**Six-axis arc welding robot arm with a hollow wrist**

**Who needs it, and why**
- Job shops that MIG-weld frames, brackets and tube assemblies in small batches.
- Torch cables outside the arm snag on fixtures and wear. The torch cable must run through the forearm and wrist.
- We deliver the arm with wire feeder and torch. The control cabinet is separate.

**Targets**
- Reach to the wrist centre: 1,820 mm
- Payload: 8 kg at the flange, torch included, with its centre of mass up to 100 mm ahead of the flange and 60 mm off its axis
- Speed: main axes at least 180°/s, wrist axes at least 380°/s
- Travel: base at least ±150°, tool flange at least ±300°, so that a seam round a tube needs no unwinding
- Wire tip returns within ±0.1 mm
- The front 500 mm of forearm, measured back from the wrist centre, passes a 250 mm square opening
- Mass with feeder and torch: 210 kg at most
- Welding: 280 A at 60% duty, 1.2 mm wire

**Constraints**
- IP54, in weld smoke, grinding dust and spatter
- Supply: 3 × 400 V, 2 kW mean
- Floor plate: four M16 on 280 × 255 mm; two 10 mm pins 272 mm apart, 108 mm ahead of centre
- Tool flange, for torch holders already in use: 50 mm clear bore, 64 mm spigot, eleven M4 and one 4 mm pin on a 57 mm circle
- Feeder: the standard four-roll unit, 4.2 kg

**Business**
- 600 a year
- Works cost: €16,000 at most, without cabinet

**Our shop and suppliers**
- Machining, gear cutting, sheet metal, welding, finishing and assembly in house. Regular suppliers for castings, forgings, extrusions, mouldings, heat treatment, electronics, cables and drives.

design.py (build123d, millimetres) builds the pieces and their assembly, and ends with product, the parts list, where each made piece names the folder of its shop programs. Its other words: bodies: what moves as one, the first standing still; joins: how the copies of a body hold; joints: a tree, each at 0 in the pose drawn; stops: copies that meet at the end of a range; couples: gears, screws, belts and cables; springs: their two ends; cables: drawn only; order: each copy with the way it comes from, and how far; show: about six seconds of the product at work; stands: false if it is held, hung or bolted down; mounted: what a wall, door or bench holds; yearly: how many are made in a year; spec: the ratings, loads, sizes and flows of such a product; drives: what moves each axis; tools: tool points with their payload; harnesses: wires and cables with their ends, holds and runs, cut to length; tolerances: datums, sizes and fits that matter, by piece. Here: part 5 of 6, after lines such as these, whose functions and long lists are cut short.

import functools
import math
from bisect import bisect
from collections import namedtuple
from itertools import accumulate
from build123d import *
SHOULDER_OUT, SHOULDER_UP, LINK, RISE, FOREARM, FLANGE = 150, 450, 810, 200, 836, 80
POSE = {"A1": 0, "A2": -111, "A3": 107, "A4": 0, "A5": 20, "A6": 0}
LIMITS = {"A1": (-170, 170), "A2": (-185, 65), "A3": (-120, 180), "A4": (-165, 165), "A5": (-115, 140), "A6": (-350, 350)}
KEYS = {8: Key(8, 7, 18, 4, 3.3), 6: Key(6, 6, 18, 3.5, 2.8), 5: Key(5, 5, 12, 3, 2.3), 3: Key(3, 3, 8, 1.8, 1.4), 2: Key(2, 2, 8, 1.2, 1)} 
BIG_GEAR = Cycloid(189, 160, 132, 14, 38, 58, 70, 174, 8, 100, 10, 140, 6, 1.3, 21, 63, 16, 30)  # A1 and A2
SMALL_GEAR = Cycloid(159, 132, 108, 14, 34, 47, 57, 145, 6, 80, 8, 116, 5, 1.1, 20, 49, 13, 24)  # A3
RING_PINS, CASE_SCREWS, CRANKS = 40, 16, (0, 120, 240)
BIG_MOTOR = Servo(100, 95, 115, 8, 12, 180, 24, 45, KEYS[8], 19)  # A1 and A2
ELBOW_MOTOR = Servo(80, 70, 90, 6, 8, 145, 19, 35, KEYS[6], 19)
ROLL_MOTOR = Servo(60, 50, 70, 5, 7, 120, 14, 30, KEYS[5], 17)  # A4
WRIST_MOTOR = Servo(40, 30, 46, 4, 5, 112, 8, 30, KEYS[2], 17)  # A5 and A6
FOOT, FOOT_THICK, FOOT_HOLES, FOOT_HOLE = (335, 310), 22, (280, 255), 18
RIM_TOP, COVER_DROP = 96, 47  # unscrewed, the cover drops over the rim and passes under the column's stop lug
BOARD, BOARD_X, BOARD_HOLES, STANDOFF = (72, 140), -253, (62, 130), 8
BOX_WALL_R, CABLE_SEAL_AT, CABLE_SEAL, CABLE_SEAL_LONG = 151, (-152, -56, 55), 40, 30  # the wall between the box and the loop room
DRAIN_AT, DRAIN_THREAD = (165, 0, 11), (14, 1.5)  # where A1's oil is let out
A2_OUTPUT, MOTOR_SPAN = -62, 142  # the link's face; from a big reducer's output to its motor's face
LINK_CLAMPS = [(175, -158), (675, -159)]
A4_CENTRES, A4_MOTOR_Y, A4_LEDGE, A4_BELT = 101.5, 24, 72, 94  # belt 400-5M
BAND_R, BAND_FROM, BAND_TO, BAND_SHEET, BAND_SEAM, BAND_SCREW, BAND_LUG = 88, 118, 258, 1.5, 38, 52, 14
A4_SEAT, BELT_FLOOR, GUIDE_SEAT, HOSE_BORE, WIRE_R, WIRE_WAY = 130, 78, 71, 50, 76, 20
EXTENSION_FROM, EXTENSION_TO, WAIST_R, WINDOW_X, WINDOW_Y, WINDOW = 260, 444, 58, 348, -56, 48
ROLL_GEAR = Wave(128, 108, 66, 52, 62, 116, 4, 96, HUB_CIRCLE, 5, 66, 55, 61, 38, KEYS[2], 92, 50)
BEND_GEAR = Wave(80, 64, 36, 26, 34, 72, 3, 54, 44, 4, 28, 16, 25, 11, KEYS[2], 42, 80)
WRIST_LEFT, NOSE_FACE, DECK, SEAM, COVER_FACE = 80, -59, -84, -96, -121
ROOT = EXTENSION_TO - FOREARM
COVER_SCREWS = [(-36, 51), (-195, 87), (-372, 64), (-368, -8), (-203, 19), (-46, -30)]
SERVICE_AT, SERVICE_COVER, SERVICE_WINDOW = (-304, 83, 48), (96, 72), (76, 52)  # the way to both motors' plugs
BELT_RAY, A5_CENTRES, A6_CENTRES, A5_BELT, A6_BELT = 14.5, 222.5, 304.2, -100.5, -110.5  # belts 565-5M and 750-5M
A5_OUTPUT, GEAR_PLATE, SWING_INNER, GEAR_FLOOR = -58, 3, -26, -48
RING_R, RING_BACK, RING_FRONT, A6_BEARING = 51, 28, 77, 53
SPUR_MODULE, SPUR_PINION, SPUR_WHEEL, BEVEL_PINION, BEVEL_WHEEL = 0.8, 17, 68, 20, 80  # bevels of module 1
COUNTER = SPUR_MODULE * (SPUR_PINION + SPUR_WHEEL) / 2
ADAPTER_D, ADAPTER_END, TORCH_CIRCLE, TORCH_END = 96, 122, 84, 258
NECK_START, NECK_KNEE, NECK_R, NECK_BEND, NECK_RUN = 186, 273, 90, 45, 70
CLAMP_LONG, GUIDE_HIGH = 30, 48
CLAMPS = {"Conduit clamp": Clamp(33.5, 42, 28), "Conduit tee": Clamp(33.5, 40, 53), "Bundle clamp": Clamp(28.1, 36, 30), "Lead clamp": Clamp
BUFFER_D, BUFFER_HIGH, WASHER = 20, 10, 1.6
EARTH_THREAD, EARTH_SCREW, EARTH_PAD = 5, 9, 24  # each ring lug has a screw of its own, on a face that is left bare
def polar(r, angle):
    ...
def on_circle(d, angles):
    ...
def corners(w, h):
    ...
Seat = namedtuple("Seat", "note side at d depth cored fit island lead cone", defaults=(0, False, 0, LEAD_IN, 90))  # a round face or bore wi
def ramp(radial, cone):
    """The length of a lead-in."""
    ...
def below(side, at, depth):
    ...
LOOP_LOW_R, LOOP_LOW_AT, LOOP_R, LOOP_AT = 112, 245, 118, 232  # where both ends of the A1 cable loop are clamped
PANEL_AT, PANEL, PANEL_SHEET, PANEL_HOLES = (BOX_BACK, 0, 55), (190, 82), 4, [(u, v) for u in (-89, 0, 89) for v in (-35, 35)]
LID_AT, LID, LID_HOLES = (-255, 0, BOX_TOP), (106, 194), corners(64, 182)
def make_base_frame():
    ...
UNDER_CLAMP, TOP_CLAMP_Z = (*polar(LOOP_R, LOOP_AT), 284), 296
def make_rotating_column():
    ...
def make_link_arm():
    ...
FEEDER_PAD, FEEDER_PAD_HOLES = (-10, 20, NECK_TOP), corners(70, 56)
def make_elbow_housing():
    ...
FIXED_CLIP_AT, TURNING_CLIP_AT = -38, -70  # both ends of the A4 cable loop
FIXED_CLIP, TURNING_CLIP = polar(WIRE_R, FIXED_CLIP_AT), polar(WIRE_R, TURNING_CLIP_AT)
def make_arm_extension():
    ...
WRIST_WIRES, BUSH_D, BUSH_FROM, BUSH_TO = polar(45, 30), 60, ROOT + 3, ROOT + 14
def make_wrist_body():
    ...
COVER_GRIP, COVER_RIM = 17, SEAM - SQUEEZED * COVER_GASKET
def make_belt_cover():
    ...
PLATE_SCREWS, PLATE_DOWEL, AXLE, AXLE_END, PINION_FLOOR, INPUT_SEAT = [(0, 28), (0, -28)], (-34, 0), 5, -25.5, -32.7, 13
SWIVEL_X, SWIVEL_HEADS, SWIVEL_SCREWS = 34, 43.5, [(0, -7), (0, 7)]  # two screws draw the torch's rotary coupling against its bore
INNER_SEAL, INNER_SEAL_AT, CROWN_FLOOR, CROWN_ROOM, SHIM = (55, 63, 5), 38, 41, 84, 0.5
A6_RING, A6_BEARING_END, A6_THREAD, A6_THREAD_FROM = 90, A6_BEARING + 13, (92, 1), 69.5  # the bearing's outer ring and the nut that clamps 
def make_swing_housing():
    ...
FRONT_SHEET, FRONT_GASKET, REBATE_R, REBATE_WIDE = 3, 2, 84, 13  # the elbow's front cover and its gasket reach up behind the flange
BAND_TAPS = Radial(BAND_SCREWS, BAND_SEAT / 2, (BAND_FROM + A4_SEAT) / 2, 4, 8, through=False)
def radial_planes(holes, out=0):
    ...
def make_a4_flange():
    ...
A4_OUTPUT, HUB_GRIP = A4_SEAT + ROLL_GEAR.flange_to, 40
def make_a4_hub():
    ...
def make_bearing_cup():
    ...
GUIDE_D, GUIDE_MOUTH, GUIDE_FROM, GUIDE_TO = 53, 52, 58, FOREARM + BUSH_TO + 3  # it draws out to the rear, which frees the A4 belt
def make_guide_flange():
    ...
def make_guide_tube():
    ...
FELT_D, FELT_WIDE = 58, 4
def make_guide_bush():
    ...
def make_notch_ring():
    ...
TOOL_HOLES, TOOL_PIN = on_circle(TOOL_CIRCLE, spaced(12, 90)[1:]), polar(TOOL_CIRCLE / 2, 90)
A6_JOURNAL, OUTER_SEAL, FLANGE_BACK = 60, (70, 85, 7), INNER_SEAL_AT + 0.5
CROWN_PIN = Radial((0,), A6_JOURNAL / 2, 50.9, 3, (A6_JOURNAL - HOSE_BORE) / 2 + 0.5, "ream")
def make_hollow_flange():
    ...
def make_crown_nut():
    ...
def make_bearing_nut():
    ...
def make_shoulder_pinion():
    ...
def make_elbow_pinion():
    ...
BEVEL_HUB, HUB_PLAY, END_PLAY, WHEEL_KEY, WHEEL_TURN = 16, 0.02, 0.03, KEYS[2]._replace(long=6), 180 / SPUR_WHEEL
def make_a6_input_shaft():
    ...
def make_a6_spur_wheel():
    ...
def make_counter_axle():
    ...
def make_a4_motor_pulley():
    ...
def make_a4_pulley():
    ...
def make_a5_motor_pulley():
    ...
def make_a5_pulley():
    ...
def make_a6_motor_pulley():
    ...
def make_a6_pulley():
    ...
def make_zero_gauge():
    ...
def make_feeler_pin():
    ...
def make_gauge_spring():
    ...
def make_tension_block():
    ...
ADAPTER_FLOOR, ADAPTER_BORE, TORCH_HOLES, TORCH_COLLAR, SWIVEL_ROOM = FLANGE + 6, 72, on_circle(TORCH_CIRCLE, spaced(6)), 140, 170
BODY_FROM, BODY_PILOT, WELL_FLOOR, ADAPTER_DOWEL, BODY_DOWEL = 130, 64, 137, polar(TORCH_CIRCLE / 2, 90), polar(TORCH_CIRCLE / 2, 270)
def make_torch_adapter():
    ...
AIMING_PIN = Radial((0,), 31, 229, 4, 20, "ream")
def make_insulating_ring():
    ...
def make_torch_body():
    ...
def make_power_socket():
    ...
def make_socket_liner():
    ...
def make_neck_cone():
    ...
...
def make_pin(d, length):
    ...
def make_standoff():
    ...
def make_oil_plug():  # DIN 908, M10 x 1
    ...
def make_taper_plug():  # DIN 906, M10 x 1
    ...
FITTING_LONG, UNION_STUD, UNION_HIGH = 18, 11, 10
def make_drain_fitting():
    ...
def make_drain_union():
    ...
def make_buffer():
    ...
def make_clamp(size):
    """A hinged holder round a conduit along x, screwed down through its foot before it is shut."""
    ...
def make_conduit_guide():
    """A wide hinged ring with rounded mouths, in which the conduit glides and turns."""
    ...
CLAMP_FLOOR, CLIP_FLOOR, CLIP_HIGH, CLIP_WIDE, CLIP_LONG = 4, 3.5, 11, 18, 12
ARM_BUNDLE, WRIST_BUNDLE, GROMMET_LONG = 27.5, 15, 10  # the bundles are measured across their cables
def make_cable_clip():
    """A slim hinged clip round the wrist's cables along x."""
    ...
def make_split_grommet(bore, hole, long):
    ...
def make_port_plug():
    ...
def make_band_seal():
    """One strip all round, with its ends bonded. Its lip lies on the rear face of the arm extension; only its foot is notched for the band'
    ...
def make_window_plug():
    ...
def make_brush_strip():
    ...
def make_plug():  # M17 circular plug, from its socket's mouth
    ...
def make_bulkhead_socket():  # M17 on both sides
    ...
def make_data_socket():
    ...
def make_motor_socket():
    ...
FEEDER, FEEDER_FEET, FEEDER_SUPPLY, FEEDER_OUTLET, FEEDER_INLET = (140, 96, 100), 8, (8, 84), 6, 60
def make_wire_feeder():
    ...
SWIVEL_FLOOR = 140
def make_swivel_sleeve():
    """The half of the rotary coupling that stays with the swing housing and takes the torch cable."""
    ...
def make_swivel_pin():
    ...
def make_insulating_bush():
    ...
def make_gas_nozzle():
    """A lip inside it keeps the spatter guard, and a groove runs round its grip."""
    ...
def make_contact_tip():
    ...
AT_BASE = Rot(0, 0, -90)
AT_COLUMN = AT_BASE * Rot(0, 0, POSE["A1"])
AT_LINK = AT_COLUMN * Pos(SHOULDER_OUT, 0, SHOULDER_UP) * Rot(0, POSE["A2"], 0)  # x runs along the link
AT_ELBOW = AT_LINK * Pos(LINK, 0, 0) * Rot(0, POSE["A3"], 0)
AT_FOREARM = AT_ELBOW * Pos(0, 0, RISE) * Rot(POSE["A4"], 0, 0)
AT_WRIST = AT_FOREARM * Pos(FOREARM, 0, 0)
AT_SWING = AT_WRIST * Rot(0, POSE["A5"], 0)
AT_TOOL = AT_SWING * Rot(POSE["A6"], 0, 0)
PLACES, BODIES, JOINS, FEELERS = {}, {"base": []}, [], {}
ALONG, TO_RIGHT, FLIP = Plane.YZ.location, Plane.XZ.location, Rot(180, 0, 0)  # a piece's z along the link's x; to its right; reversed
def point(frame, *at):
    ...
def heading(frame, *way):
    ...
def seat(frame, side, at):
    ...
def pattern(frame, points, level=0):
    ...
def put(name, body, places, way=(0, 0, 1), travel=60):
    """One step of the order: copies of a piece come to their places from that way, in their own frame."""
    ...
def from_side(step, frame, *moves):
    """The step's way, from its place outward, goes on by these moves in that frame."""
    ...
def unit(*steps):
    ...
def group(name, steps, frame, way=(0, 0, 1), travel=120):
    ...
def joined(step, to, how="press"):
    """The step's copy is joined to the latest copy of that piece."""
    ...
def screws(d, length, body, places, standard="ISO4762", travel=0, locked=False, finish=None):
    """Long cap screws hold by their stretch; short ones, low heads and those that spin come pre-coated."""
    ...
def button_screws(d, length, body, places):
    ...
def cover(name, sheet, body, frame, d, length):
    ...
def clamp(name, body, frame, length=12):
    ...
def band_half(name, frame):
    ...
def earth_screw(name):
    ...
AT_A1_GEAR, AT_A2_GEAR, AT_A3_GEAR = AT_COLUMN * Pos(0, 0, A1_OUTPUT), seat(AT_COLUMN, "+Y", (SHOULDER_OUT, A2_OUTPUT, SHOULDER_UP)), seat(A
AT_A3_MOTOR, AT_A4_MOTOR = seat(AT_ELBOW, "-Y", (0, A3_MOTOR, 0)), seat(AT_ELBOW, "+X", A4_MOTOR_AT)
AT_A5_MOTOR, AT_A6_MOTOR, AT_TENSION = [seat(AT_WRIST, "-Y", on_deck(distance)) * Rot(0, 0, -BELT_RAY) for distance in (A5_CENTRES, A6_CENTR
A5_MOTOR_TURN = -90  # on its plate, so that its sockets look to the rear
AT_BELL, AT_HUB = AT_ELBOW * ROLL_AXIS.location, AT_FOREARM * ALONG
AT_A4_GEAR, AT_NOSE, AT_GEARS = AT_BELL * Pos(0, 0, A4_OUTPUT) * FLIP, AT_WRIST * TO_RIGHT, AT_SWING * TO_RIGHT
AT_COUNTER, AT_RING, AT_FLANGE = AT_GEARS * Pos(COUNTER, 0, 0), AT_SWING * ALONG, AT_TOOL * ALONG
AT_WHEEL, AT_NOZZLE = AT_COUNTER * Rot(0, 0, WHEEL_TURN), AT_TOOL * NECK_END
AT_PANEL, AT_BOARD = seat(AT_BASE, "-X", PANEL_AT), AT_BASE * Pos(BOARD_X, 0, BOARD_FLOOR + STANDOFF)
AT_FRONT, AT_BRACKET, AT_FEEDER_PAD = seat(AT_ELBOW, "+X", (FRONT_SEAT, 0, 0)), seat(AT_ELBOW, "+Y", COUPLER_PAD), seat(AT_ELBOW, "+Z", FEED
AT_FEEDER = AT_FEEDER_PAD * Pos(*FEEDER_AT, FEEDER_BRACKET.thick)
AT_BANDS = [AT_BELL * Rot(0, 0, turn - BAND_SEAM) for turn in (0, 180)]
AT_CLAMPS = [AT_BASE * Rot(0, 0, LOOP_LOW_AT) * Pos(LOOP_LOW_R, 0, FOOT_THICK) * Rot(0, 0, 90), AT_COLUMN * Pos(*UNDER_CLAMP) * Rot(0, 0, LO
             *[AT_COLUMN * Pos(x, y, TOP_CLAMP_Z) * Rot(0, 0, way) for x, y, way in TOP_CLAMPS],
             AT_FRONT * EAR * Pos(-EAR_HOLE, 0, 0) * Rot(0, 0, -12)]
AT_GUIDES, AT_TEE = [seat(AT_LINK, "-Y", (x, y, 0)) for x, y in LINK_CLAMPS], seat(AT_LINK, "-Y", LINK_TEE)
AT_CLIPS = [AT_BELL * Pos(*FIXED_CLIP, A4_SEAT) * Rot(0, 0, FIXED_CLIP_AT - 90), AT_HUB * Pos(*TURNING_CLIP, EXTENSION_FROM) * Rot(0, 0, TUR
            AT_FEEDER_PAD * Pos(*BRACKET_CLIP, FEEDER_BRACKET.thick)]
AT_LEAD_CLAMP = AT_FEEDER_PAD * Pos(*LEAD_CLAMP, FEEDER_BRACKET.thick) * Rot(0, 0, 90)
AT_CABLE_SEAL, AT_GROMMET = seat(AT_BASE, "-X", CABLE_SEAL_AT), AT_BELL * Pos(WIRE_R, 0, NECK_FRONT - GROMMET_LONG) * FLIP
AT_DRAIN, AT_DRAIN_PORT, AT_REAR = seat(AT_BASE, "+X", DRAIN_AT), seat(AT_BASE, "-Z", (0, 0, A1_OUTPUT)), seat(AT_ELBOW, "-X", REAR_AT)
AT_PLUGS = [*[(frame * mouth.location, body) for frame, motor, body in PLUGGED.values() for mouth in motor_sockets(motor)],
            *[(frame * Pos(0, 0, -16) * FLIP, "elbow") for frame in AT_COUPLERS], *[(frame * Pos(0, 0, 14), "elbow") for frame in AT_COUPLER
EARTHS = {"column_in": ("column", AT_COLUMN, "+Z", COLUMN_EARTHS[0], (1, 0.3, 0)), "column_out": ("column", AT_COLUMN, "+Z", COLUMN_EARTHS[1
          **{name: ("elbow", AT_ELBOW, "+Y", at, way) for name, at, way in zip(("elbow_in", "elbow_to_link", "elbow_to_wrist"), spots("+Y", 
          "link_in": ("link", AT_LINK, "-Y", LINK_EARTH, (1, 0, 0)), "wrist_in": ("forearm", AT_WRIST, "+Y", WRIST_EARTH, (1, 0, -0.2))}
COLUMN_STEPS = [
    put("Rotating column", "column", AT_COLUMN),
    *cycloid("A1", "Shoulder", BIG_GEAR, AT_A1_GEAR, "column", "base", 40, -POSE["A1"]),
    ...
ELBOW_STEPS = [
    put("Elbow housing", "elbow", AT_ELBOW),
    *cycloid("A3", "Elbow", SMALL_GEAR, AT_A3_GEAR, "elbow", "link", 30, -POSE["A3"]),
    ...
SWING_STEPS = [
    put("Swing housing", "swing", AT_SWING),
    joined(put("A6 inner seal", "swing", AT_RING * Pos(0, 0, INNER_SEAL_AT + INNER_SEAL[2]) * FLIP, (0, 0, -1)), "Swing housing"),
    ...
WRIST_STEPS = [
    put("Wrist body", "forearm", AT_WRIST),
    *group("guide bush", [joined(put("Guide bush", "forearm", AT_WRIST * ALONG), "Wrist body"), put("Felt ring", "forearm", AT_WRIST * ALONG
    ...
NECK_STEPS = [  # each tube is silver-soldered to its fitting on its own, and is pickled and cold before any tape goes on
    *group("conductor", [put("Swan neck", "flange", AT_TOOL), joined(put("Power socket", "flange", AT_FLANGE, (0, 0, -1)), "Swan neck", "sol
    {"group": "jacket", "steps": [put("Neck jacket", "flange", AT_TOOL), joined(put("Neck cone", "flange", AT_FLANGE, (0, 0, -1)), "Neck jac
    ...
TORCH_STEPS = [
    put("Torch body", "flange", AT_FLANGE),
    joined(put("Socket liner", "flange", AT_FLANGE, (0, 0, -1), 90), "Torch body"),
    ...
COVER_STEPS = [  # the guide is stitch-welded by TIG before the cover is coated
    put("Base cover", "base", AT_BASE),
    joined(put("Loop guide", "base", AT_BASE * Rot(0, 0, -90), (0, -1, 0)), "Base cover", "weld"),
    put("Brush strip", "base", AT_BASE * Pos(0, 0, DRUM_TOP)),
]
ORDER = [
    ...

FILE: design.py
    earth_screw("wrist_in"),
    put("Window plug", "forearm", seat(AT_FOREARM, "-Y", (WINDOW_X, WINDOW_Y - 2, 0))),
    *[band_half(name, place) for name, place in zip(("Ported band half", "Band half"), AT_BANDS)],
    joined(put("Port plug", "elbow", AT_BANDS[0] * radial_planes(BAND_PORT, -1)[0].location, travel=15), "Ported band half"),
    button_screws(4, 8, "elbow", [seat(AT_BANDS[0], "+Y", (x, BAND_SHEET, z)) for x in (-BAND_BOLT_R, BAND_BOLT_R) for z in BAND_BOLTS]),
    put("Nut M4", "elbow", [seat(AT_BANDS[1], "+Y", (x, BAND_SHEET, z)) * Rot(0, 0, 30) for x in (-BAND_BOLT_R, BAND_BOLT_R) for z in BAND_BOLTS], travel=12),
    *[button_screws(4, 8, "elbow", AT_BELL * p.location) for p in radial_planes(BAND_TAPS, BAND_SHEET)],
    {"put": joined(joined(put("Band seal", "elbow", AT_BANDS[0]), "Ported band half", "glue"), "Band half", "glue")["put"], "in_place": "wound"},
    *clamp("Conduit clamp", "elbow", AT_CLAMPS[4], 16),
    put("Nut M6", "elbow", AT_CLAMPS[4] * Pos(0, 0, -FRONT_SHEET) * FLIP, travel=15),
    *[earth_screw(name) for name in ("column_in", "column_out", "elbow_in", "elbow_to_link", "link_in")],  # the arm harness is laid by now
    joined(put("Cable seal", "base", AT_CABLE_SEAL, travel=200), "Base frame"),
    from_side({"put": ["@base cover"], "from": [0, 0, -1], "travel": COVER_DROP}, AT_BASE, (240, 0, 0)),
    *[button_screws(6, 8, "base", AT_BASE * p.location) for p in base_cover_screws()],
    put("Cover gasket", "forearm", AT_NOSE * Pos(0, 0, -SEAM), travel=40),
    put("Belt cover", "forearm", AT_WRIST, (0, -1, 0)),
    screws(4, 25, "forearm", pattern(AT_NOSE, COVER_SCREWS, COVER_GRIP - SEAM), travel=40),
    *cover("Service cover", SERVICE_LID, "forearm", seat(AT_WRIST, "+Y", SERVICE_AT), 4, 8),
    *group("connector plate", [put("Connector plate", "base", AT_PANEL), put("Motor socket", "base", AT_PANEL * Pos(*MOTOR_SOCKET_AT, PANEL_SHEET)),
                               button_screws(4, 8, "base", pattern(AT_PANEL * Pos(*MOTOR_SOCKET_AT), MOTOR_SOCKET_HOLES, PANEL_SHEET + 4)),
                               put("Data socket", "base", AT_PANEL * Pos(*DATA_SOCKET_AT, PANEL_SHEET)), put("Socket nut", "base", AT_PANEL * Pos(*DATA_SOCKET_AT) * FLIP),
                               screws(6, 25, "base", AT_PANEL * Pos(*EARTH_AT) * FLIP), put("Earth nut", "base", AT_PANEL * Pos(*EARTH_AT, PANEL_SHEET))], AT_PANEL),
    button_screws(5, 12, "base", pattern(AT_PANEL, PANEL_HOLES, PANEL_SHEET)),
    put("Resolver board", "base", AT_BOARD),  # its leads are plugged in while it is held over the box
    button_screws(3, 6, "base", pattern(AT_BOARD, corners(*BOARD_HOLES), 1.6)),
    *cover("Resolver box lid", BOX_LID, "base", seat(AT_BASE, "+Z", LID_AT), 5, 10),
    unit(put("Swivel sleeve", "swing", AT_RING), put("Swivel pin", "flange", AT_FLANGE)),
    button_screws(4, 25, "swing", pattern(seat(AT_SWING, "+Y", (SWIVEL_X, SWIVEL_HEADS, 0)), SWIVEL_SCREWS)),
    put("Torch adapter", "flange", AT_FLANGE, travel=110),
    screws(4, 12, "flange", pattern(AT_FLANGE, TOOL_HOLES, ADAPTER_FLOOR), travel=110),
    joined(put("Dowel pin", "flange", AT_FLANGE * Pos(*ADAPTER_DOWEL, ADAPTER_END - 6)), "Torch adapter"),
    put("Insulating ring", "flange", AT_FLANGE, travel=80),
    *group("torch", TORCH_STEPS, AT_FLANGE),
    put("Insulating bush", "flange", pattern(AT_FLANGE, TORCH_HOLES), travel=100),
    put("Washer M5", "flange", pattern(AT_FLANGE, TORCH_HOLES, WELL_FLOOR + 2), travel=100),
    screws(5, 30, "flange", pattern(AT_FLANGE, TORCH_HOLES, WELL_FLOOR + 3), travel=100),
    *clamp("Lead clamp", "elbow", AT_LEAD_CLAMP),
    put("Wire feeder", "elbow", AT_FEEDER),
    screws(6, 20, "elbow", pattern(AT_FEEDER, FEEDER_HOLES, FEEDER_FEET + 5)),
]


# ---------------------------------------------------------------- wiring

DATA_NETS = ["+24V", "GND", "RS485_A", "RS485_B"]
POWER_COLOURS, SIGNAL_COLOURS = ["black", "brown", "grey", "green-yellow", "red", "blue", "black", "brown", "grey"], ["white", "brown", "green", "yellow", "grey", "pink", "blue", "red", "black"]
PHASE_AMPS, BRAKE_AMPS = {1: 6.9, 2: 6.9, 3: 3, 4: 1, 5: 0.5, 6: 0.5}, 0.7

def resolver_nets(axis):
    return ["EXC_P", "EXC_N", f"SIN{axis}_P", f"SIN{axis}_N", f"COS{axis}_P", f"COS{axis}_N", f"TEMP{axis}", "GND"]


def power_nets(axis):
    """A5 and A6 share one pair of brake wires."""
    return [f"U{axis}", f"V{axis}", f"W{axis}", "PE", f"BRAKE{min(axis, 5)}_P", f"BRAKE{min(axis, 5)}_N"]


def amps(net, brakes=1):
    return 0 if net == "PE" else brakes * BRAKE_AMPS if "BRAKE" in net else PHASE_AMPS[int(net[1])]


def copy_at(name, frame):
    return f"{name}-{1 + min(range(len(PLACES[name])), key=lambda k: (PLACES[name][k].position - frame.position).length)}"


def end(on, by, frame, **more):
    return {"on": on, "by": by, "at": point(frame), "out": heading(frame), **more}


def round_plug(number, on, pins):
    return end(on, f"M17 {pins}", AT_PLUGS[number - 1][0] * Pos(0, 0, PLUG_LONG), drawn=f"Round plug-{number}", keyed="by its insert, and by the length of its lead")


def hold(name, frame, high, rib=0):
    return {"by": copy_at(name, frame), "at": point(frame, rib, 0, high), "along": heading(frame, 1, 0, 0)}


def sealed(name, frame, long):
    """A split seal, which is closed round the cables once they are through."""
    return {"by": copy_at(name, frame), "at": point(frame, 0, 0, -long / 2), "along": heading(frame, 0, 0, -1), "after": copy_at(name, frame)}


def earth_lugs(*names):
    ends = {}
    for name in names:
        _, frame, side, at, way = EARTHS[name]
        place = seat(frame, side, at)
        screw = copy_at("Earth screw", place)
        ends[name] = {"on": screw, "after": screw, "by": f"ring M{EARTH_THREAD}", "at": point(place), "out": heading(frame, *way), "row": heading(place)}
    return ends


def earth_wire(start, to, size):
    return ["PE", f"{start}.1", f"{to}.1", f"{size} mm2 green-yellow flex"]


def breakout(frame, at, along):
    return {"at": point(frame, *at), "along": heading(frame, *along)}


def led(frame, *points):
    return [point(frame, *p) for p in points]


def rolling_loop(frame, radius, angle, sweep, low, high):
    """Out round the frame's axis on one level, up in a half circle, and back on the other."""
    bend = (high - low) / 2
    out = [(sweep * share, low) for share in (0.33, 0.67, 1)]
    turn = [(sweep + math.copysign(math.degrees(u / radius), sweep), low + bend + v) for u, v in on_circle(2 * bend, (-60, -30, 0, 30, 60))]
    return led(frame, *[(*polar(radius, angle + a), z) for a, z in [*out, *turn, *[(a, high) for a, _ in out[::-1]]]])


def in_conduit(*via):
    return {"via": list(via), "cover": "conduit 25"}


def in_sleeve(*via):
    return {"via": list(via), "cover": "sleeve"}


def resolver_cable(axis, start, to, first_pins=(1, 1)):
    """The ninth core is the screen's drain wire, in a black sleeve; A5 and A6 share the last pin of their coupler for it."""
    return {"kind": "8x0.14 screened robot cable, twisted pairs", "from": start, "to": to,
            "cores": [[net, *("17" if net == "SCREEN" and plug in ("wrist_resolver", "resolver") else str(pin + k) for pin, plug in zip(first_pins, (start, to))), SIGNAL_COLOURS[k], 0.03]
                      for k, net in enumerate([*resolver_nets(axis), "SCREEN"])]}


WRIST_POWER = [*power_nets(5), *power_nets(6)[:3]]
MOTOR_CABLES = [("a1_power", power_nets(1), "6x1.0", 1), ("a2_power", power_nets(2), "6x1.0", 1), ("a3_power", power_nets(3), "6x0.5", 1),
                ("a4_power", power_nets(4), "6x0.34", 1), ("wrist_power", WRIST_POWER, "9x0.34", 2)]  # the last number counts the brakes
MOTOR_FRAMES = ["Shoulder motor frame-1", "Shoulder motor frame-2", "Elbow motor frame-1", "A4 motor frame-1"]
GUIDE_LINE = LINK_CLAMPS[1][1] - GUIDE_HIGH
ARM_HARNESS = {
    "name": "Arm harness", "after": "Nut M6-1",  # the motor cables' screens are clamped all round in the plugs' shells and in the housing of X30
    "ends": {"x30": end("Connector plate-1", "heavy-duty 40", AT_PANEL * Pos(*MOTOR_SOCKET_AT, PANEL_SHEET - 16) * FLIP, drawn="Motor socket-1", amps=16, fitted_in_place=True),
             **{f"j{n}": {"board": "Resolver board-1", "ref": f"J{n}", "keyed": "by a numbered sleeve, and by the length of its lead"} for n in range(1, 7)},
             **{f"a{n}_power": round_plug(2 * n - 1, motor, 6) for n, motor in enumerate(MOTOR_FRAMES, 1)},
             **{f"a{n}_resolver": round_plug(2 * n, motor, 9) for n, motor in enumerate(MOTOR_FRAMES, 1)},
             "stud": {"on": copy_at("Cap screw M6x25", AT_PANEL), "by": "ring M6", "at": point(AT_PANEL, *EARTH_AT, 0), "out": heading(AT_PANEL, 0.1, 1, 0), "row": heading(AT_PANEL * FLIP)},
             **earth_lugs("column_in", "column_out", "elbow_in", "elbow_to_link", "link_in"),
             "wrist_power": round_plug(9, "Bulkhead socket-1", 9), "wrist_resolver": round_plug(10, "Bulkhead socket-2", 17)},
    "holds": {**{name: hold(piece, frame, CLAMPS[piece].high) for name, piece, frame in zip(("foot", "under_column", "column_left", "column_right", "elbow"), ["Bundle clamp"] * 3 + ["Conduit clamp"] * 2, AT_CLAMPS)},
              "wall": sealed("Cable seal", AT_CABLE_SEAL, CABLE_SEAL_LONG),
              "signals": breakout(AT_BASE, (-225, 45, 42), (-1, 0, 0)), "box": breakout(AT_CABLE_SEAL, (0, 0, 25), (0, 0, -1)), "shoulder": breakout(AT_COLUMN, (-15, 131, 328), (1, 0.2, 0)),
              "tee": hold("Conduit tee", AT_TEE, CLAMPS["Conduit tee"].high), "neck": breakout(AT_ELBOW, (126.5, 11, 76), (0, 1, 0)),
              "coupler": {"tie": "Coupler bracket-1", "at": point(AT_BRACKET, 1 - BRACKET_FOOT, 0, BRACKET_HIGH + 5.5), "along": heading(AT_BRACKET, -1, 0, 0)}},
    "runs": [{"via": ["x30", 450, *led(AT_BASE, (-250, -32, 63), (-205, -32, 66), (-172, 12, 60), (-192, 56, 55), (-235, 67, 52), (-277, 40, 50), (-281, -8, 45), (-240, -50, 45)), "box"], "cover": "ties"},  # a service loop: the plate draws well out
             ["stud", 240, *led(AT_BASE, (-290, 72, 52), (-230, 74, 66), (-180, 70, 66), (-180, 50, 52)), "signals"],
             *[[f"j{n}", long, *led(AT_BASE, (-170, 8 * n, 78)), "signals"] for n, long in enumerate((165, 160, 150, 140, 145, 140), 1)],
             {"via": ["signals", 215, *led(AT_BASE, (-266, 22, 35), (-268, -25, 34), (-228, -57, 40)), "box"], "cover": "ties"}, ["box", 40, "wall"],
             in_sleeve("wall", 103, "foot", 870, *rolling_loop(AT_BASE, LOOP_LOW_R - 8, LOOP_AT, 158, FOOT_THICK + CLAMPS["Bundle clamp"].high, UNDER_CLAMP[2] - CLAMPS["Bundle clamp"].high), "under_column"),
             in_sleeve("under_column", 272, *led(AT_COLUMN, (-106, -52, 257), (-121, 0, 286), (-110, 58, 320)), "column_left", 39, "shoulder"),
             ["shoulder", 280, *led(AT_COLUMN, (32, 150, 365), (5, 150, 410), (-50, 115, 418)), "a1_power"],
             ["shoulder", 255, *led(AT_COLUMN, (25, 140, 365), (5, 135, 425), (-48, 108, 455)), "a1_resolver"],
             ["shoulder", 140, *led(AT_COLUMN, (30, 118, 345), (68, 114, 356)), "a2_power"],
             ["shoulder", 150, *led(AT_COLUMN, (35, 150, 335), (75, 158, 355)), "a2_resolver"],
             ["shoulder", 85, *led(AT_COLUMN, (22, 146, 318)), "column_in"], ["column_out", 85, *led(AT_COLUMN, (-62, 146, 306), (-38, 140, 326)), "shoulder"],
             in_conduit("shoulder", 388, *led(AT_COLUMN, (70, 140, 319), (138, 100, 320), (157, 25, 322), (135, -40, 324)), "column_right"),
             # The conduit glides and turns in both guides, and is gripped only in the link's middle, where the link's earth wire leaves it.
             # Its loops stand out as far as the travel of A2 and A3 needs
             in_conduit("column_right", 685, *led(AT_COLUMN, (72, -136, 334), (70, -192, 386), (80, -214, 460), (86, -212, 530)), *led(AT_LINK, *[(x, GUIDE_LINE, 0) for x in (LINK_CLAMPS[0][0], 300)]), "tee",
                        790, *led(AT_LINK, *[(x, GUIDE_LINE, 0) for x in (550, LINK_CLAMPS[1][0])]),
                        *led(AT_LINK, (752, -252, -18), (804, -290, -57), (845, -304, -117), (869, -280, -182), (871, -221, -224), (858, -148, -225), (845, -95, -200)), "elbow"),
             ["link_in", 104, *led(AT_LINK, (380, -178, 0)), "tee"],
             ["neck", 152, *led(AT_ELBOW, (122, 60, 80), (95, 78, 84)), "elbow_in"], ["neck", 156, *led(AT_ELBOW, (122, 60, 92), (95, 78, 102)), "elbow_to_link"],
             in_sleeve("elbow", 57, "neck"),
             ["neck", 183, *led(AT_ELBOW, (122, 62, 104), (90, 86, 112), (62, 97, 88)), "a3_power"],
             ["neck", 203, *led(AT_ELBOW, (125, 70, 98), (92, 108, 108), (62, 128, 88)), "a3_resolver"],
             in_sleeve("neck", 280, *led(AT_ELBOW, (125, 85, 90), (70, 128, 108)), "coupler"),
             ["coupler", 275, *led(AT_ELBOW, (-150, 120, 100), (-185, 65, 101)), "a4_power"],
             ["coupler", 225, *led(AT_ELBOW, (-140, 118, 104), (-170, 78, 102)), "a4_resolver"],
             ["neck", 184, *led(AT_ELBOW, (124, 70, 106), (75, 97, 124)), "wrist_power"],
             ["neck", 173, *led(AT_ELBOW, (124, 66, 78), (70, 86, 78)), "wrist_resolver"]],
    "wires": [earth_wire("stud", "column_in", 6), earth_wire("column_out", "elbow_in", 6), earth_wire("elbow_to_link", "link_in", 4)],
    "cables": [*[{"kind": f"{size} screened robot cable 600 V", "from": "x30", "to": to,
                  "cores": [[net, str(6 * k + pin), str(pin), POWER_COLOURS[pin - 1], amps(net, brakes)] for pin, net in enumerate(nets, 1)]} for k, (to, nets, size, brakes) in enumerate(MOTOR_CABLES)],
               *[resolver_cable(n, f"j{n}", f"a{n}_resolver" if n < 5 else "wrist_resolver", (1, 9 if n == 6 else 1)) for n in range(1, 7)]],
}
WRIST_ON = earth_lugs("wrist_in")["wrist_in"]["after"]
WRIST_HARNESS = {  # it is threaded from the elbow before the wrist goes on, and stays when the wrist is changed: all its ends part behind the service window
    "name": "Wrist harness", "after": "Round plug-12",
    "ends": {"power": round_plug(11, "Bulkhead socket-1", 9), "resolver": round_plug(12, "Bulkhead socket-2", 17), **earth_lugs("elbow_to_wrist", "wrist_in"),
             **{f"a{n}_{use}": end(f"Wrist motor frame-{n - 4}", by, frame * mouth.location, row=heading(frame, 1, 0, 0), keyed="by the length of its lead", after=WRIST_ON)
                for n, frame in ((5, AT_A5_MOTOR * Rot(0, 0, A5_MOTOR_TURN)), (6, AT_A6_MOTOR))
                for use, by, mouth in zip(("power", "resolver"), ("Micro-Fit 2x3", "Micro-Fit 2x5"), motor_sockets(WRIST_MOTOR))}},
    "holds": {"fork": breakout(AT_ELBOW, (-75, 80, 170), (1, -0.1, -0.2)), "bell": sealed("Cable grommet", AT_GROMMET, GROMMET_LONG),
              **{name: hold("Cable clip", frame, CLIP_HIGH, way * 5.3) for name, frame, way in zip(("fixed", "turning", "bracket"), AT_CLIPS, (1, -1, 1))},
              "earth": breakout(AT_ELBOW, (42, 76, 184), (1, 0, 0.42)), "motors": breakout(AT_WRIST, (ROOT + 48, *WRIST_WIRES), (1, 0, 0.1))},
    "runs": [["power", 195, *led(AT_ELBOW, (-152, 100, 152), (-120, 88, 180)), "fork"], ["resolver", 205, *led(AT_ELBOW, (-168, 97, 135), (-125, 84, 178)), "fork"],
             ["elbow_to_wrist", 70, *led(AT_ELBOW, (14, 78, 160)), "earth"], ["fork", 56, "bracket", 66, "earth", 62, "bell", 78, *led(AT_BELL, (*polar(WIRE_R, -13), 127)), "fixed"],
             ["fixed", 447, *led(AT_BELL, (*TURNING_CLIP, A4_SEAT + CLIP_HIGH)), *rolling_loop(AT_BELL, WIRE_R, TURNING_CLIP_AT, -93, A4_SEAT + CLIP_HIGH, EXTENSION_FROM - CLIP_HIGH), "turning"],
             in_sleeve("turning", 330, *led(AT_HUB, *[(*polar(r, a), x) for r, a, x in ((75, -47, 255), (69, -27, 267), (61, -7, 283), (49, 15, 305), (41, 30, 335), (42, 32, 385))]),
                       *led(AT_WRIST, (ROOT, *WRIST_WIRES)), "motors"),
             ["motors", 135, "a5_power"], ["motors", 145, "a5_resolver"], ["motors", 83, "a6_power"], ["motors", 72, "a6_resolver"],
             ["motors", 95, *led(AT_WRIST, (-312, 50, 27), (-298, 60, 40)), "wrist_in"]],
    "wires": [earth_wire("elbow_to_wrist", "wrist_in", 4)],
    "cables": [*[{"kind": "6x0.25 screened robot cable 600 V", "from": "power", "to": f"a{n}_power",
                  "cores": [[net, str(WRIST_POWER.index(net) + 1), str(pin), POWER_COLOURS[pin - 1], amps(net)] for pin, net in enumerate(power_nets(n), 1)]} for n in (5, 6)],
               *[resolver_cable(n, "resolver", f"a{n}_resolver", (9 if n == 6 else 1, 1)) for n in (5, 6)]],
}
DRAIN_HOSE = {
    "name": "A1 drain hose", "after": "Drain union-1",
    "ends": {"reducer": end("Drain fitting-1", "fitting", AT_DRAIN_PORT * Pos(0, 0, FITTING_LONG)), "foot": end("Drain union-1", "fitting", AT_DRAIN * Pos(0, 0, -UNION_STUD) * FLIP)},
    "runs": [["reducer", 350, *led(AT_BASE, (0, 0, 80), (18, 0, 30), (70, 0, DRAIN_AT[2])), "foot"]],
    "cables": [{"kind": "PU hose 8x6", "d": 8, "from": "reducer", "to": "foot"}],
}
DATA_LEAD = {
    "name": "Data lead", "after": "@connector plate",
    "ends": {"x31": end("Data socket-1", "solder", AT_PANEL * Pos(*DATA_SOCKET_AT, PANEL_SHEET - 16) * FLIP, pitch=3), "j7": {"board": "Resolver board-1", "ref": "J7"}},
    "runs": [{"via": ["x31", 200, *led(AT_BASE, (-215, -62, 55), (-178, -64, 84)), "j7"], "cover": "twisted"}],
    "wires": [[net, f"x31.{pin}", f"j7.{pin}", f"AWG26 PTFE {colour}", 0.3] for pin, (net, colour) in enumerate(zip(DATA_NETS, ("red", "black", "white", "green")), 1)],
}
AT_OUTLET = seat(AT_ELBOW, "+X", (FEEDER_PAD[0] + FEEDER_AT[0] + FEEDER[0] / 2 + FEEDER_OUTLET, 0, RISE))
TORCH_CABLE = {  # it comes with the rotary coupling on it, is threaded from the flange backward, and is screwed to the feeder in the gap behind the elbow
    "name": "Torch cable",
    "ends": {"feeder": end("Wire feeder-1", "fitting", AT_OUTLET), "torch": end("Swivel sleeve-1", "lead", seat(AT_SWING, "-X", (SWIVEL_FLOOR, 0, 0)))},
    "runs": [["feeder", 1028, *led(AT_FOREARM, (GUIDE_FROM + 30, 0, 0), (GUIDE_TO, 0, 0)), *led(AT_WRIST, (-250, 0, 0), (-120, 25, 8), (-20, 0, 2)), *led(AT_SWING, (RING_BACK, 0, 0), (RING_FRONT, 0, 0)), "torch"]],
    "cables": [{"kind": "black MIG torch hose, torsion-rated, with 35 mm2 of copper braid round the gas way and wire liner", "d": 14, "from": "feeder", "to": "torch"}],
}
HOSE_PACK = (-265, 88, -70)  # where the feeder's leads go on to the welding set, outside the robot
FEEDER_LEADS = {
    "name": "Feeder leads",
    "ends": {"feeder": end("Wire feeder-1", "lead", seat(AT_FEEDER, "-X", (-FEEDER[0] / 2 - 14, *FEEDER_SUPPLY))),
             "set": {"by": "open", "body": "elbow", "at": point(AT_ELBOW, *HOSE_PACK), "out": heading(AT_ELBOW)}},
    "holds": {"bracket": hold("Lead clamp", AT_LEAD_CLAMP, CLAMPS["Lead clamp"].high)},
    "runs": [in_sleeve("feeder", 85, "bracket", 345, *led(AT_ELBOW, (-232, 128, 165), (-258, 100, 30)), "set")],
    "cables": [{"kind": kind, "d": d, "from": "feeder", "to": "set"} for kind, d in (("welding cable 35 mm2", 12), ("8x0.5 control cable", 7.5), ("PU hose 8x6", 8))],
}
HARNESSES = [ARM_HARNESS, WRIST_HARNESS, DATA_LEAD, DRAIN_HOSE, TORCH_CABLE, FEEDER_LEADS]


def strand(d, finish, *stations):
    return {"d": d, "finish": finish, "through": [[body, point(frame, *at), heading(frame, *way)] for body, frame, at, way in stations]}


# The welding wire with its liners, and the hose pack down to the floor, belong to the welding set and are only drawn
SLEEVE_END = ("elbow", AT_ELBOW, (-530, 0, 167), (-1, 0, -0.25))
LINER = [strand(22, "black rubber", ("elbow", AT_OUTLET, (0, 0, -FEEDER_OUTLET - FEEDER[0] - FEEDER_INLET), (0, 0, -1)), SLEEVE_END),
         strand(12, "#1f6fe0 plastic", SLEEVE_END, ("elbow", AT_ELBOW, (-804, 0, -50), (0, 0, -1)), ("elbow", AT_ELBOW, (-430, 0, -241), (1, 0.1, 0)),
                ("elbow", AT_ELBOW, (HOSE_PACK[0], 104, HOSE_PACK[2]), (0.1, 0.2, 1))),
         strand(21, "black rubber", ("elbow", AT_ELBOW, HOSE_PACK, (0, 0, -1)), ("base", AT_BASE, (-370, 175, 350), (0, 0, -1)), ("base", AT_BASE, (-600, 230, 11), (-1, 0.2, 0))),
         strand(4, "black plastic", ("flange", AT_TOOL, (SWIVEL_FLOOR, 0, 0), (1, 0, 0)), ("flange", AT_TOOL, (NECK_KNEE, 0, 0), (1, 0, 0)),  # the wire's liner in the neck
                ("flange", AT_NOZZLE, (0, 0, -NECK_RUN), (0, 0, 1)), ("flange", AT_NOZZLE, (0, 0, HOLDER_END - 8), (0, 0, 1))),
         strand(1.2, "copper", ("flange", AT_NOZZLE, (0, 0, HOLDER_END - 8), (0, 0, 1)), ("flange", AT_NOZZLE, (0, 0, WIRE_END), (0, 0, 1)))]


def placed(name, piece):
    return [place * piece for place in PLACES[name]]


if __name__ == "__main__":
    assembly = Compound(children=[
        *placed("Rotating column", make_rotating_column()),  # Rotating column
        *placed("Shoulder reducer case", make_cycloid_case(BIG_GEAR)),  # Shoulder reducer case
        *placed("Shoulder reducer main bearing", make_cycloid_bearing(BIG_GEAR)),  # Shoulder reducer main bearing
        *placed("Shoulder reducer seal", make_shaft_seal(BIG_GEAR.output, BIG_GEAR.case - 10, 6)),  # Shoulder reducer seal
        *placed("Shoulder reducer carrier", make_cycloid_carrier(BIG_GEAR)),  # Shoulder reducer carrier
        *placed("Shoulder reducer crank", make_cycloid_crank(BIG_GEAR)),  # Shoulder reducer crank
        *placed("Shoulder reducer disc", make_cycloid_disc(BIG_GEAR)),  # Shoulder reducer disc
        *placed("Shoulder O-ring", make_o_ring(BIG_GEAR.case - 3)),  # Shoulder O-ring
        *placed("Cap screw M8x40", make_screw("ISO4762", 8, 40)),  # Cap screw M8x40
        *placed("Taper plug", make_taper_plug()),  # Taper plug
        *placed("Bundle clamp", make_clamp(CLAMPS["Bundle clamp"])),  # Bundle clamp
        *placed("Cap screw M6x12 with thread lock", make_screw("ISO4762", 6, 12)),  # Cap screw M6x12 with thread lock
        *placed("Elbow housing", make_elbow_housing()),  # Elbow housing
        *placed("Elbow reducer case", make_cycloid_case(SMALL_GEAR)),  # Elbow reducer case
        *placed("Elbow reducer main bearing", make_cycloid_bearing(SMALL_GEAR)),  # Elbow reducer main bearing
        *placed("Elbow reducer seal", make_shaft_seal(SMALL_GEAR.output, SMALL_GEAR.case - 10, 6)),  # Elbow reducer seal
        *placed("Elbow reducer carrier", make_cycloid_carrier(SMALL_GEAR)),  # Elbow reducer carrier
        *placed("Elbow reducer crank", make_cycloid_crank(SMALL_GEAR)),  # Elbow reducer crank
        *placed("Elbow reducer disc", make_cycloid_disc(SMALL_GEAR)),  # Elbow reducer disc
        *placed("Elbow O-ring", make_o_ring(SMALL_GEAR.case - 3)),  # Elbow O-ring
        *placed("Cap screw M6x30", make_screw("ISO4762", 6, 30)),  # Cap screw M6x30
        *placed("Elbow motor frame", make_motor_frame(ELBOW_MOTOR)),  # Elbow motor frame
        *placed("Elbow motor stator", make_motor_stator(ELBOW_MOTOR)),  # Elbow motor stator
        *placed("Elbow motor brake", make_motor_brake(ELBOW_MOTOR)),  # Elbow motor brake
        *placed("Elbow motor resolver", make_motor_resolver(ELBOW_MOTOR)),  # Elbow motor resolver
        *placed("Elbow motor bearing", make_motor_bearing(ELBOW_MOTOR)),  # Elbow motor bearing
        *placed("Elbow motor rotor", make_motor_rotor(ELBOW_MOTOR)),  # Elbow motor rotor
        *placed("Elbow key", make_key(ELBOW_MOTOR.key)),  # Elbow key
        *placed("Elbow pinion", make_elbow_pinion()),  # Elbow pinion
        *placed("Cap screw M6x75 with thread lock", make_screw("ISO4762", 6, 75)),  # Cap screw M6x75 with thread lock
        *placed("Elbow motor O-ring", make_o_ring(ELBOW_MOTOR.pilot - 5)),  # Elbow motor O-ring
        *placed("Cap screw M6x20 with thread lock", make_screw("ISO4762", 6, 20)),  # Cap screw M6x20 with thread lock
        *placed("Oil plug", make_oil_plug()),  # Oil plug
        *placed("Zero gauge", make_zero_gauge()),  # Zero gauge
        *placed("Gauge spring", make_gauge_spring()),  # Gauge spring
        *placed("Feeler pin", make_feeler_pin()),  # Feeler pin
        *placed("Feeler clip", make_feeler_clip()),  # Feeler clip
        *placed("A4 motor frame", make_motor_frame(ROLL_MOTOR)),  # A4 motor frame
        *placed("A4 motor stator", make_motor_stator(ROLL_MOTOR)),  # A4 motor stator
        *placed("A4 motor brake", make_motor_brake(ROLL_MOTOR)),  # A4 motor brake
        *placed("A4 motor resolver", make_motor_resolver(ROLL_MOTOR)),  # A4 motor resolver
        *placed("A4 motor bearing", make_motor_bearing(ROLL_MOTOR)),  # A4 motor bearing
        *placed("A4 motor rotor", make_motor_rotor(ROLL_MOTOR)),  # A4 motor rotor
        *placed("A4 motor plate", make_a4_motor_plate()),  # A4 motor plate
        *placed("Cap screw M5x12 with thread lock", make_screw("ISO4762", 5, 12)),  # Cap screw M5x12 with thread lock
        *placed("Pulley key 5", make_key(KEYS[5])),  # Pulley key 5
        *placed("A4 motor pulley", make_a4_motor_pulley()),  # A4 motor pulley
        *placed("Set screw M4x6 with thread lock", make_screw("ISO4026", 4, 6)),  # Set screw M4x6 with thread lock
        *placed("A4 flange", make_a4_flange()),  # A4 flange
        *placed("Cap screw M6x25", make_screw("ISO4762", 6, 25)),  # Cap screw M6x25
        *placed("A4 reducer housing", make_wave_housing(ROLL_GEAR)),  # A4 reducer housing
        *placed("A4 reducer output", make_wave_output(ROLL_GEAR)),  # A4 reducer output
        *placed("A4 wave generator", make_wave_generator(ROLL_GEAR)),  # A4 wave generator
        *placed("Pulley key 2", make_key(KEYS[2])),  # Pulley key 2
        *placed("A4 pulley", make_a4_pulley()),  # A4 pulley
        *placed("Bearing cup", make_bearing_cup()),  # Bearing cup
        *placed("Cap screw M4x25", make_screw("ISO4762", 4, 25)),  # Cap screw M4x25
        *placed("A4 belt", make_belt("A4 pulley", "A4 motor pulley", A4_CENTRES, 9)),  # A4 belt
        *placed("A4 hub", make_a4_hub()),  # A4 hub
        *placed("Bearing 61820 balls", make_a4_bearing_balls()),  # Bearing 61820 balls
        *placed("Bearing 61820 outer ring", make_a4_bearing_ring(1)),  # Bearing 61820 outer ring
        *placed("Bearing 61820 inner ring", make_a4_bearing_ring(-1)),  # Bearing 61820 inner ring
        *placed("A4 circlip", make_circlip()),  # A4 circlip
        *placed("Dowel pin", make_pin(4, 10)),  # Dowel pin
        *placed("Cap screw M5x50", make_screw("ISO4762", 5, 50)),  # Cap screw M5x50
        *placed("Guide flange", make_guide_flange()),  # Guide flange
        *placed("Guide tube", make_guide_tube()),  # Guide tube
        *placed("Button screw M4x10 with thread lock", make_screw("ISO7380", 4, 10)),  # Button screw M4x10 with thread lock
        *placed("Cable clip", make_cable_clip()),  # Cable clip
        *placed("Countersunk screw M4x10 with thread lock", make_screw("ISO10642", 4, 10)),  # Countersunk screw M4x10 with thread lock
        *placed("Cable grommet", make_split_grommet(WRIST_BUNDLE, WIRE_WAY, GROMMET_LONG)),  # Cable grommet
        *placed("Elbow front cover", make_elbow_front_cover()),  # Elbow front cover
        *placed("Rear gasket", make_rear_gasket()),  # Rear gasket
        *placed("Elbow rear cover", make_elbow_rear_cover()),  # Elbow rear cover
        *placed("Inspection cover", make_inspection_cover()),  # Inspection cover
        *placed("Button screw M4x8 with thread lock", make_screw("ISO7380", 4, 8)),  # Button screw M4x8 with thread lock
        *placed("Coupler bracket", make_coupler_bracket()),  # Coupler bracket
        *placed("Button screw M5x12 with thread lock", make_screw("ISO7380", 5, 12)),  # Button screw M5x12 with thread lock
        *placed("Bulkhead socket", make_bulkhead_socket()),  # Bulkhead socket
        *placed("Socket nut", make_nut(20, 24, 3)),  # Socket nut
        *placed("Swing housing", make_swing_housing()),  # Swing housing
        *placed("A6 inner seal", make_shaft_seal(INNER_SEAL[0], INNER_SEAL[1] + 0.2, INNER_SEAL[2], 0.3)),  # A6 inner seal
        *placed("Hollow flange", make_hollow_flange()),  # Hollow flange
        *placed("A6 bearing outer ring", make_a6_bearing_outer_ring()),  # A6 bearing outer ring
        *placed("A6 bearing inner ring", make_a6_bearing_inner_ring()),  # A6 bearing inner ring
        *placed("Crown shim", make_ring(CROWN_ROOM, A6_RING - 0.2, SHIM)),  # Crown shim
        *placed("Crown pin", make_pin(CROWN_PIN.d, 6)),  # Crown pin
        *placed("A6 crown wheel", make_crown_wheel()),  # A6 crown wheel
        *placed("Crown nut", make_crown_nut()),  # Crown nut
        *placed("Bearing nut", make_bearing_nut()),  # Bearing nut
        *placed("A6 seal", make_shaft_seal(OUTER_SEAL[0], OUTER_SEAL[1] + 0.2, OUTER_SEAL[2], 0.3)),  # A6 seal
        *placed("Bearing 686 outer ring", make_ring(8.3, 13, 5)),  # Bearing 686 outer ring
        *placed("Bearing 686 inner ring", make_ring(6, 8.2, 5)),  # Bearing 686 inner ring
        *placed("Counter axle", make_counter_axle()),  # Counter axle
        *placed("Wheel key", make_key(WHEEL_KEY)),  # Wheel key
        *placed("A6 bevel pinion", make_bevel_pinion()),  # A6 bevel pinion
        *placed("A6 spur wheel", make_a6_spur_wheel()),  # A6 spur wheel
        *placed("Needle bearing", make_ring(AXLE + 0.04, 9, 9)),  # Needle bearing
        *placed("Thrust shim", make_ring(AXLE + 0.05, 10, SHIM)),  # Thrust shim
        *placed("A6 input shaft", make_a6_input_shaft()),  # A6 input shaft
        *placed("Gear plate", make_gear_plate()),  # Gear plate
        *placed("Notch ring", make_notch_ring()),  # Notch ring
        *placed("Countersunk screw M3x8 with thread lock", make_screw("ISO10642", 3, 8)),  # Countersunk screw M3x8 with thread lock
        *placed("Wrist body", make_wrist_body()),  # Wrist body
        *placed("Guide bush", make_guide_bush()),  # Guide bush
        *placed("Felt ring", make_ring(GUIDE_D - 0.6, FELT_D, FELT_WIDE)),  # Felt ring
        *placed("A5 reducer housing", make_wave_housing(BEND_GEAR)),  # A5 reducer housing
        *placed("A5 reducer output", make_wave_output(BEND_GEAR)),  # A5 reducer output
        *placed("A5 wave generator", make_wave_generator(BEND_GEAR)),  # A5 wave generator
        *placed("Cap screw M3x16", make_screw("ISO4762", 3, 16)),  # Cap screw M3x16
        *placed("Cap screw M4x30", make_screw("ISO4762", 4, 30)),  # Cap screw M4x30
        *placed("Bearing 6800 outer ring", make_ring(13, 19, 5)),  # Bearing 6800 outer ring
        *placed("Bearing 6800 inner ring", make_ring(10, 12.9, 5)),  # Bearing 6800 inner ring
        *placed("A5 pulley", make_a5_pulley()),  # A5 pulley
        *placed("Set screw M3x3 with thread lock", make_screw("ISO4026", 3, 3)),  # Set screw M3x3 with thread lock
        *placed("Wrist motor frame", make_motor_frame(WRIST_MOTOR)),  # Wrist motor frame
        *placed("Wrist motor stator", make_motor_stator(WRIST_MOTOR)),  # Wrist motor stator
        *placed("Wrist motor brake", make_motor_brake(WRIST_MOTOR)),  # Wrist motor brake
        *placed("Wrist motor resolver", make_motor_resolver(WRIST_MOTOR)),  # Wrist motor resolver
        *placed("Wrist motor bearing", make_motor_bearing(WRIST_MOTOR)),  # Wrist motor bearing
        *placed("Wrist motor rotor", make_motor_rotor(WRIST_MOTOR)),  # Wrist motor rotor
        *placed("Wrist motor plate", make_wrist_motor_plate()),  # Wrist motor plate
        *placed("Cap screw M4x10 with thread lock", make_screw("ISO4762", 4, 10)),  # Cap screw M4x10 with thread lock

        *placed("A5 motor pulley", make_a5_motor_pulley()),  # A5 motor pulley
        *placed("Cap screw M4x12 with thread lock", make_screw("ISO4762", 4, 12)),  # Cap screw M4x12 with thread lock
        *placed("Tension block", make_tension_block()),  # Tension block
        *placed("Set screw M4x16 with thread lock", make_screw("ISO4026", 4, 16)),  # Set screw M4x16 with thread lock
        *placed("A5 belt", make_belt("A5 pulley", "A5 motor pulley", A5_CENTRES, 6)),  # A5 belt
        *placed("A6 motor pulley", make_a6_motor_pulley()),  # A6 motor pulley
        *placed("Pulley key 3", make_key(KEYS[3])),  # Pulley key 3
        *placed("A6 pulley", make_a6_pulley()),  # A6 pulley
        *placed("A6 belt", make_belt("A6 pulley", "A6 motor pulley", A6_CENTRES, 6)),  # A6 belt
        *placed("Swan neck", make_swan_neck()),  # Swan neck
        *placed("Neck insulation", make_neck_insulation()),  # Neck insulation
        *placed("Neck jacket", make_neck_jacket()),  # Neck jacket
        *placed("Neck cone", make_neck_cone()),  # Neck cone
        *placed("Power socket", make_power_socket()),  # Power socket
        *placed("Neck nut", make_neck_nut()),  # Neck nut
        *placed("Tip holder", make_tip_holder()),  # Tip holder
        *placed("Nozzle seat", make_nozzle_seat()),  # Nozzle seat
        *placed("Nozzle insulator", make_nozzle_insulator()),  # Nozzle insulator
        *placed("Spatter guard", make_ring(INSULATOR_BORE, GUARD_D, GUARD_LONG)),  # Spatter guard
        *placed("Torch body", make_torch_body()),  # Torch body
        *placed("Socket liner", make_socket_liner()),  # Socket liner
        *placed("Aiming pin", make_pin(AIMING_PIN.d, 20)),  # Aiming pin
        *placed("Contact tip", make_contact_tip()),  # Contact tip
        *placed("Gas nozzle", make_gas_nozzle()),  # Gas nozzle
        *placed("Base frame", make_base_frame()),  # Base frame
        *placed("Cable seal", make_split_grommet(ARM_BUNDLE, CABLE_SEAL, CABLE_SEAL_LONG)),  # Cable seal
        *placed("Standoff", make_standoff()),  # Standoff
        *placed("Base cover", make_base_cover()),  # Base cover
        *placed("Button screw M6x8 with thread lock", make_screw("ISO7380", 6, 8)),  # Button screw M6x8 with thread lock
        *placed("Brush strip", make_brush_strip()),  # Brush strip
        *placed("Cap screw M10x35", make_screw("ISO4762", 10, 35)),  # Cap screw M10x35
        *placed("Drain fitting", make_drain_fitting()),  # Drain fitting
        *placed("Drain union", make_drain_union()),  # Drain union
        *placed("Shoulder motor frame", make_motor_frame(BIG_MOTOR)),  # Shoulder motor frame
        *placed("Shoulder motor stator", make_motor_stator(BIG_MOTOR)),  # Shoulder motor stator
        *placed("Shoulder motor brake", make_motor_brake(BIG_MOTOR)),  # Shoulder motor brake
        *placed("Shoulder motor resolver", make_motor_resolver(BIG_MOTOR)),  # Shoulder motor resolver
        *placed("Shoulder motor bearing", make_motor_bearing(BIG_MOTOR)),  # Shoulder motor bearing
        *placed("Shoulder motor rotor", make_motor_rotor(BIG_MOTOR)),  # Shoulder motor rotor
        *placed("Shoulder key", make_key(BIG_MOTOR.key)),  # Shoulder key
        *placed("Shoulder pinion", make_shoulder_pinion()),  # Shoulder pinion
        *placed("Cap screw M6x50 with thread lock", make_screw("ISO4762", 6, 50)),  # Cap screw M6x50 with thread lock
        *placed("Shoulder motor O-ring", make_o_ring(BIG_MOTOR.pilot - 5)),  # Shoulder motor O-ring
        *placed("Cap screw M8x20 with thread lock", make_screw("ISO4762", 8, 20)),  # Cap screw M8x20 with thread lock
        *placed("Stop buffer", make_buffer()),  # Stop buffer
        *placed("Conduit clamp", make_clamp(CLAMPS["Conduit clamp"])),  # Conduit clamp
        *placed("Link arm", make_link_arm()),  # Link arm
        *placed("Washer M10", make_ring(10.5, 18, WASHER)),  # Washer M10
        *placed("Conduit guide", make_conduit_guide()),  # Conduit guide
        *placed("Conduit tee", make_clamp(CLAMPS["Conduit tee"])),  # Conduit tee
        *placed("Washer M8", make_ring(8.4, 15, WASHER)),  # Washer M8
        *placed("Cap screw M8x30", make_screw("ISO4762", 8, 30)),  # Cap screw M8x30
        *placed("Arm extension", make_arm_extension()),  # Arm extension
        *placed("Feeder bracket", make_feeder_bracket()),  # Feeder bracket
        *placed("Button screw M6x16 with thread lock", make_screw("ISO7380", 6, 16)),  # Button screw M6x16 with thread lock
        *placed("Round plug", make_plug()),  # Round plug
        *placed("Window plug", make_window_plug()),  # Window plug
        *placed("Ported band half", make_ported_band_half()),  # Ported band half
        *placed("Band seal", make_band_seal()),  # Band seal
        *placed("Band half", make_band_half()),  # Band half
        *placed("Port plug", make_port_plug()),  # Port plug
        *placed("Nut M4", make_nut(4, 7, 3.2)),  # Nut M4
        *placed("Cap screw M6x16 with thread lock", make_screw("ISO4762", 6, 16)),  # Cap screw M6x16 with thread lock
        *placed("Nut M6", make_nut(6, 10, 5.2)),  # Nut M6
        *placed("Belt cover", make_belt_cover()),  # Belt cover
        *placed("Service cover", make_service_cover()),  # Service cover
        *placed("Connector plate", make_connector_plate()),  # Connector plate
        *placed("Motor socket", make_motor_socket()),  # Motor socket
        *placed("Data socket", make_data_socket()),  # Data socket
        *placed("Earth nut", make_nut(6, 10, 5.2)),  # Earth nut
        *placed("Resolver board", make_resolver_board()),  # Resolver board
        *placed("Button screw M3x6 with thread lock", make_screw("ISO7380", 3, 6)),  # Button screw M3x6 with thread lock
        *placed("Resolver box lid", make_resolver_box_lid()),  # Resolver box lid
        *placed("Button screw M5x10 with thread lock", make_screw("ISO7380", 5, 10)),  # Button screw M5x10 with thread lock
        *placed("Swivel sleeve", make_swivel_sleeve()),  # Swivel sleeve
        *placed("Swivel pin", make_swivel_pin()),  # Swivel pin
        *placed("Button screw M4x25 with thread lock", make_screw("ISO7380", 4, 25)),  # Button screw M4x25 with thread lock
        *placed("Torch adapter", make_torch_adapter()),  # Torch adapter
        *placed("Insulating ring", make_insulating_ring()),  # Insulating ring
        *placed("Insulating bush", make_insulating_bush()),  # Insulating bush
        *placed("Washer M5", make_ring(5.3, 10, 1)),  # Washer M5
        *placed("Cap screw M5x30", make_screw("ISO4762", 5, 30)),  # Cap screw M5x30
        *placed("Front gasket", make_front_gasket()),  # Front gasket
        *placed("Cover gasket", make_cover_gasket()),  # Cover gasket
        *placed("Loop guide", make_loop_guide()),  # Loop guide
        *placed("Shaft port lid", make_shaft_port_lid()),  # Shaft port lid
        *placed("Earth screw", make_earth_screw()),  # Earth screw
        *placed("Button screw M4x12 with thread lock", make_screw("ISO7380", 4, 12)),  # Button screw M4x12 with thread lock
        *placed("Lead clamp", make_clamp(CLAMPS["Lead clamp"])),  # Lead clamp
        *placed("Wire feeder", make_wire_feeder()),  # Wire feeder
    ])


def hinge(name, on, moves, frame, way=(0, 0, 1), at=()):
    return {"name": name, "type": "hinge", "on": on, "moves": moves, "at": point(frame, *at), "axis": heading(frame, *way)}


def main_axis(name, on, moves, frame, way=(0, 0, 1), at=()):
    return {**hinge(name, on, moves, frame, way, at), "range": [limit - POSE[name] for limit in LIMITS[name]]}


def first(body, word):
    return next(copy for copy in BODIES[body] if word in copy)


def place_of(copy):
    name, _, number = copy.rpartition("-")
    return PLACES[name][int(number) - 1]


def fits(cuts):
    """The drawing's bands on a casting's pilots, seats and spigots."""
    return [{"at": below(cut.side, cut.at, round(1 + ramp(cut.lead, cut.cone), 1) - cut.depth), "d": cut.island or cut.d, "size": "js7" if cut.island else "H7"} for cut in cuts if isinstance(cut, Seat) and (cut.island or cut.fit)]


JOINTS = [main_axis("A1", "base", "column", AT_A1_GEAR), main_axis("A2", "column", "link", AT_A2_GEAR), main_axis("A3", "link", "elbow", AT_A3_GEAR),
          main_axis("A4", "elbow", "forearm", AT_BELL, at=(0, 0, A4_OUTPUT)), main_axis("A5", "forearm", "swing", AT_WRIST, (0, 1, 0), (0, A5_OUTPUT, 0)),
          main_axis("A6", "swing", "flange", AT_RING, at=(0, 0, A6_BEARING + 6.5)),
          hinge("A4 wave", "elbow", "A4 wave", AT_BELL, at=(0, 0, A4_SEAT)), hinge("A4 rotor", "elbow", "A4 rotor", AT_A4_MOTOR),
          hinge("A5 wave", "forearm", "A5 wave", AT_WRIST, (0, 1, 0), (0, DECK, 0)), hinge("A5 rotor", "forearm", "A5 rotor", AT_A5_MOTOR, (0, 0, -1)),
          hinge("A6 counter", "swing", "A6 counter", AT_SWING, (0, 1, 0), (COUNTER, GEAR_FLOOR, 0)), hinge("A6 input", "swing", "A6 input", AT_SWING, (0, 1, 0), (0, GEAR_FLOOR, 0)),
          hinge("A6 rotor", "forearm", "A6 rotor", AT_A6_MOTOR, (0, 0, -1))]
COUPLES = [
    {"follows": "A4 wave", "drive": "A4", "ratio": -ROLL_GEAR.ratio, "between": ["A4 wave generator-1", "A4 reducer output-1"], "unit": True},
    {"follows": "A4 rotor", "drive": "A4 wave", "between": ["A4 motor pulley-1", "A4 pulley-1"], "belt": "A4 belt-1"},
    {"follows": "A5 wave", "drive": "A5", "ratio": -BEND_GEAR.ratio, "between": ["A5 wave generator-1", "A5 reducer output-1"], "unit": True},
    {"follows": "A5 rotor", "drive": "A5 wave", "between": ["A5 motor pulley-1", "A5 pulley-1"], "belt": "A5 belt-1"},
    {"follows": "A6 counter", "drive": "A6", "ratio": BEVEL_WHEEL / BEVEL_PINION, "between": ["A6 bevel pinion-1", "A6 crown wheel-1"]},
    {"follows": "A6 input", "drive": "A6 counter", "ratio": -SPUR_WHEEL / SPUR_PINION, "between": ["A6 input shaft-1", "A6 spur wheel-1"]},
    {"follows": "A6 rotor", "drive": "A6 input", "between": ["A6 motor pulley-1", "A6 pulley-1"], "belt": "A6 belt-1"},  # it also turns three degrees for each of A5
]
for axis, gear, frame, case, carrier, sense in (("A1", BIG_GEAR, AT_A1_GEAR, "column", "base", -1), ("A2", BIG_GEAR, AT_A2_GEAR, "column", "link", 1), ("A3", SMALL_GEAR, AT_A3_GEAR, "elbow", "link", -1)):
    for crank in (f"{axis} crank {k + 1}" for k in range(len(CRANKS))):
        JOINTS.append(hinge(crank, carrier, crank, place_of(BODIES[crank][0]), at=(0, 0, gear.front)))
        COUPLES.append({"follows": crank, "drive": axis, "ratio": -sense * RING_PINS, "between": [BODIES[crank][0], first(case, "reducer case") if sense < 0 else first(carrier, "reducer carrier")], "unit": True})
    crank = f"{axis} crank 1"
    for disc, throw in ((f"{axis} disc 1", gear.throw), (f"{axis} disc 2", -gear.throw)):
        JOINTS.append(hinge(disc, crank, disc, place_of(BODIES[crank][0]), at=(throw, 0, sum(disc_zone(gear)) / 2)))
        COUPLES.append({"follows": disc, "drive": crank, "ratio": -1, "between": [BODIES[disc][0], BODIES[crank][0]], "unit": True})
    JOINTS.append(hinge(f"{axis} rotor", case, f"{axis} rotor", frame, at=(0, 0, MOTOR_SPAN)))
    COUPLES.append({"follows": f"{axis} rotor", "drive": axis, "ratio": sense * cycloid_ratio(gear), "between": [first(f"{axis} rotor", "pinion"), BODIES[crank][0]], "planet": True})
